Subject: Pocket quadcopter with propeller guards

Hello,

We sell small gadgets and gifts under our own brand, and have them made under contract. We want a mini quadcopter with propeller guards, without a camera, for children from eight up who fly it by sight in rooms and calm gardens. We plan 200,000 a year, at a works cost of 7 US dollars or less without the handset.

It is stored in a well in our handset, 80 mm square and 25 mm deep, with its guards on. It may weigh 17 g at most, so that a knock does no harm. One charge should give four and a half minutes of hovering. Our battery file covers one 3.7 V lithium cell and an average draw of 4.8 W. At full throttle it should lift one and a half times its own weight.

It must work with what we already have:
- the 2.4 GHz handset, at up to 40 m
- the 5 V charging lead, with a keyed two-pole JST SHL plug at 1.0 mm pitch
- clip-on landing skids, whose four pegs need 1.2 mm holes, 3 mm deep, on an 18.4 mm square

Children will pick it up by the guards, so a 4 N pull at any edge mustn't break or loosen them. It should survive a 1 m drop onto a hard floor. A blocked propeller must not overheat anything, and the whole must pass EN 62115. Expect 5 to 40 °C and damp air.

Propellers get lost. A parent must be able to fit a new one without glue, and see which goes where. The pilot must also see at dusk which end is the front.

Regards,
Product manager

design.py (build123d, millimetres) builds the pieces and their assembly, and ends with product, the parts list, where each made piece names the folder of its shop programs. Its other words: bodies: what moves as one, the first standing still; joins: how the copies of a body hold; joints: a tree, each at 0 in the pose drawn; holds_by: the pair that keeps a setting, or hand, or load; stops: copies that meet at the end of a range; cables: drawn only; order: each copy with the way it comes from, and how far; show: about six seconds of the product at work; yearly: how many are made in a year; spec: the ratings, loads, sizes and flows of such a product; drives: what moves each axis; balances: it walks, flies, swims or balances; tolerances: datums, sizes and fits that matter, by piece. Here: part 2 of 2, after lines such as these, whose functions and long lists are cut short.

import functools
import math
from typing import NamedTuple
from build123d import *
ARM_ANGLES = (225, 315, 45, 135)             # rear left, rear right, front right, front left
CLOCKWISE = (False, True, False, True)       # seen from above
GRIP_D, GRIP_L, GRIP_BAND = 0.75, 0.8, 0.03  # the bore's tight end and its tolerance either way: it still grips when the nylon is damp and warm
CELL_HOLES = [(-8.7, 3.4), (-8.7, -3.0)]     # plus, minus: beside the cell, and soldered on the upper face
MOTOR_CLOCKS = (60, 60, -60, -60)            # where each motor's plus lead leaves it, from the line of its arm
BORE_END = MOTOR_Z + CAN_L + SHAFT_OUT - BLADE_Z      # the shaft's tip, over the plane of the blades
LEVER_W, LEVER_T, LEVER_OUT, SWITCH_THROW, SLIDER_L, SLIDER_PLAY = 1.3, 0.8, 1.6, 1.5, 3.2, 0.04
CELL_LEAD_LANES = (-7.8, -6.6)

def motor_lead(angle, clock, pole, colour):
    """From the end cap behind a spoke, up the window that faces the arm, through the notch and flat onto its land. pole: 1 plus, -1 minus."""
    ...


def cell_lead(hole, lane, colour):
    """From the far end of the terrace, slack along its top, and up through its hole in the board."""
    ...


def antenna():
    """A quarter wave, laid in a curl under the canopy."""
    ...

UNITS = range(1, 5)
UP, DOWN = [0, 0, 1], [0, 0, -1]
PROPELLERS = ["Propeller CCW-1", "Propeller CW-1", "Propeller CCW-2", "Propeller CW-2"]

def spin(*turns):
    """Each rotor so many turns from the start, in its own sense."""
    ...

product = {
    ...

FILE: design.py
    # Rails: CELL, 3.7 V, from the cell by its red and black leads (holes W1, W2). U1 reads the current in the shunt R20 through the amplifier U6 (gain 50): it shortens the motors'
    #     pulses to keep the whole under 2.4 A (the cell bears 2.5), and stops them when a rotor is blocked.
    #   CHARGE, 5 V and 100 mA, from the socket J1 past the suppressor D9 to the charger U5, which feeds CELL and lights D10 until the cell is full.
    #   VBAT, 3.7 V and 2.4 A, behind the main MOSFET Q5. The slide switch SW1 works its gate, so switching off cuts the drives; so does plugging in.
    #   +3V0, 40 mA, from the regulator U4 for the controller U1, the amplifier U6, the inertial sensor U2 (I2C) and the radio U3 (SPI, antenna wire on W3).
    # Motors M1 to M4: the red or white lead on VBAT, the blue or black one on a low-side MOSFET (Q1 to Q4, 5 A) that U1 pulses.
    #   They have no brakes or encoders. The LEDs D5 to D8 hang between VBAT and U1.
    # All leads are soldered before the shells go on: the motors' to open lands, the cell's last, on the face away from the cell.
    "cables": [
        *[motor_lead(angle, clock, pole, colour) for angle, clock, clockwise in zip(ARM_ANGLES, MOTOR_CLOCKS, CLOCKWISE)
          for pole, colour in zip((1, -1), ("#e8284b", "#19a7e0") if clockwise else ("white", "black"))],
        *map(cell_lead, CELL_HOLES, CELL_LEAD_LANES, ("red", "black")),
        antenna(),
    ],
    "order": [
        {"put": ["Flight board-1"]},
        {"put": ["Switch body-1", "Switch lever-1"], "from": DOWN, "travel": 5},
        {"put": ["Charge socket-1"], "from": UP, "travel": 5},
        *[{"put": [f"Motor can-{n}", f"Motor end cap-{n}", f"Motor magnet-{n}", f"Motor bush-{2 * n - 1}", f"Motor bush-{2 * n}", f"Motor rotor-{n}"],
           "from": DOWN, "travel": 12} for n in UNITS],
        {"put": ["Cell pad-1"], "from": DOWN, "travel": 12},
        {"put": ["Cell-1", "Cell tape-1"], "from": DOWN, "travel": 12},
        {"put": ["Upper shell-1"], "from": UP, "travel": 12},          # pressed onto the motors, which stand in a nest
        {"put": ["Lower shell-1"], "from": DOWN, "travel": 14},
        {"put": [f"Screw-{n}" for n in UNITS], "from": DOWN, "travel": 16},
        {"put": [f"Light window-{n}" for n in UNITS], "from": UP, "travel": 5},
        {"put": ["Guard-1"], "from": UP, "travel": 12},
        {"put": PROPELLERS, "from": UP, "travel": 6},
    ],
    "show": [
        {"move": {"power": SWITCH_THROW}, "seconds": 0.5},
        {"light": True, "seconds": 0.5},
        {"move": spin(1, 1, 1, 1), "seconds": 1, "steady": True},          # arm
        {"move": spin(5, 5, 5, 5), "seconds": 1.5, "steady": True},        # climb
        {"move": spin(9, 9, 7, 7), "seconds": 1, "steady": True},          # forward: the rear pair runs faster
        {"move": spin(13, 11, 11, 9), "seconds": 1, "steady": True},       # yaw: one diagonal runs faster
        {"move": spin(14, 12, 12, 10), "seconds": 1},                      # land
    ],
    "tolerances": {name: {"features": [{"at": [GRIP_D / 2, 0, BORE_END - GRIP_L / 2], "size": [-GRIP_BAND, GRIP_BAND]}]}
                   for name in ("Propeller CCW", "Propeller CW")},
    "spec": {"size": [70, 70, None], "grams": 15, "volts": 3.7, "watts": 4.8, "run_hours": 0.075},
}
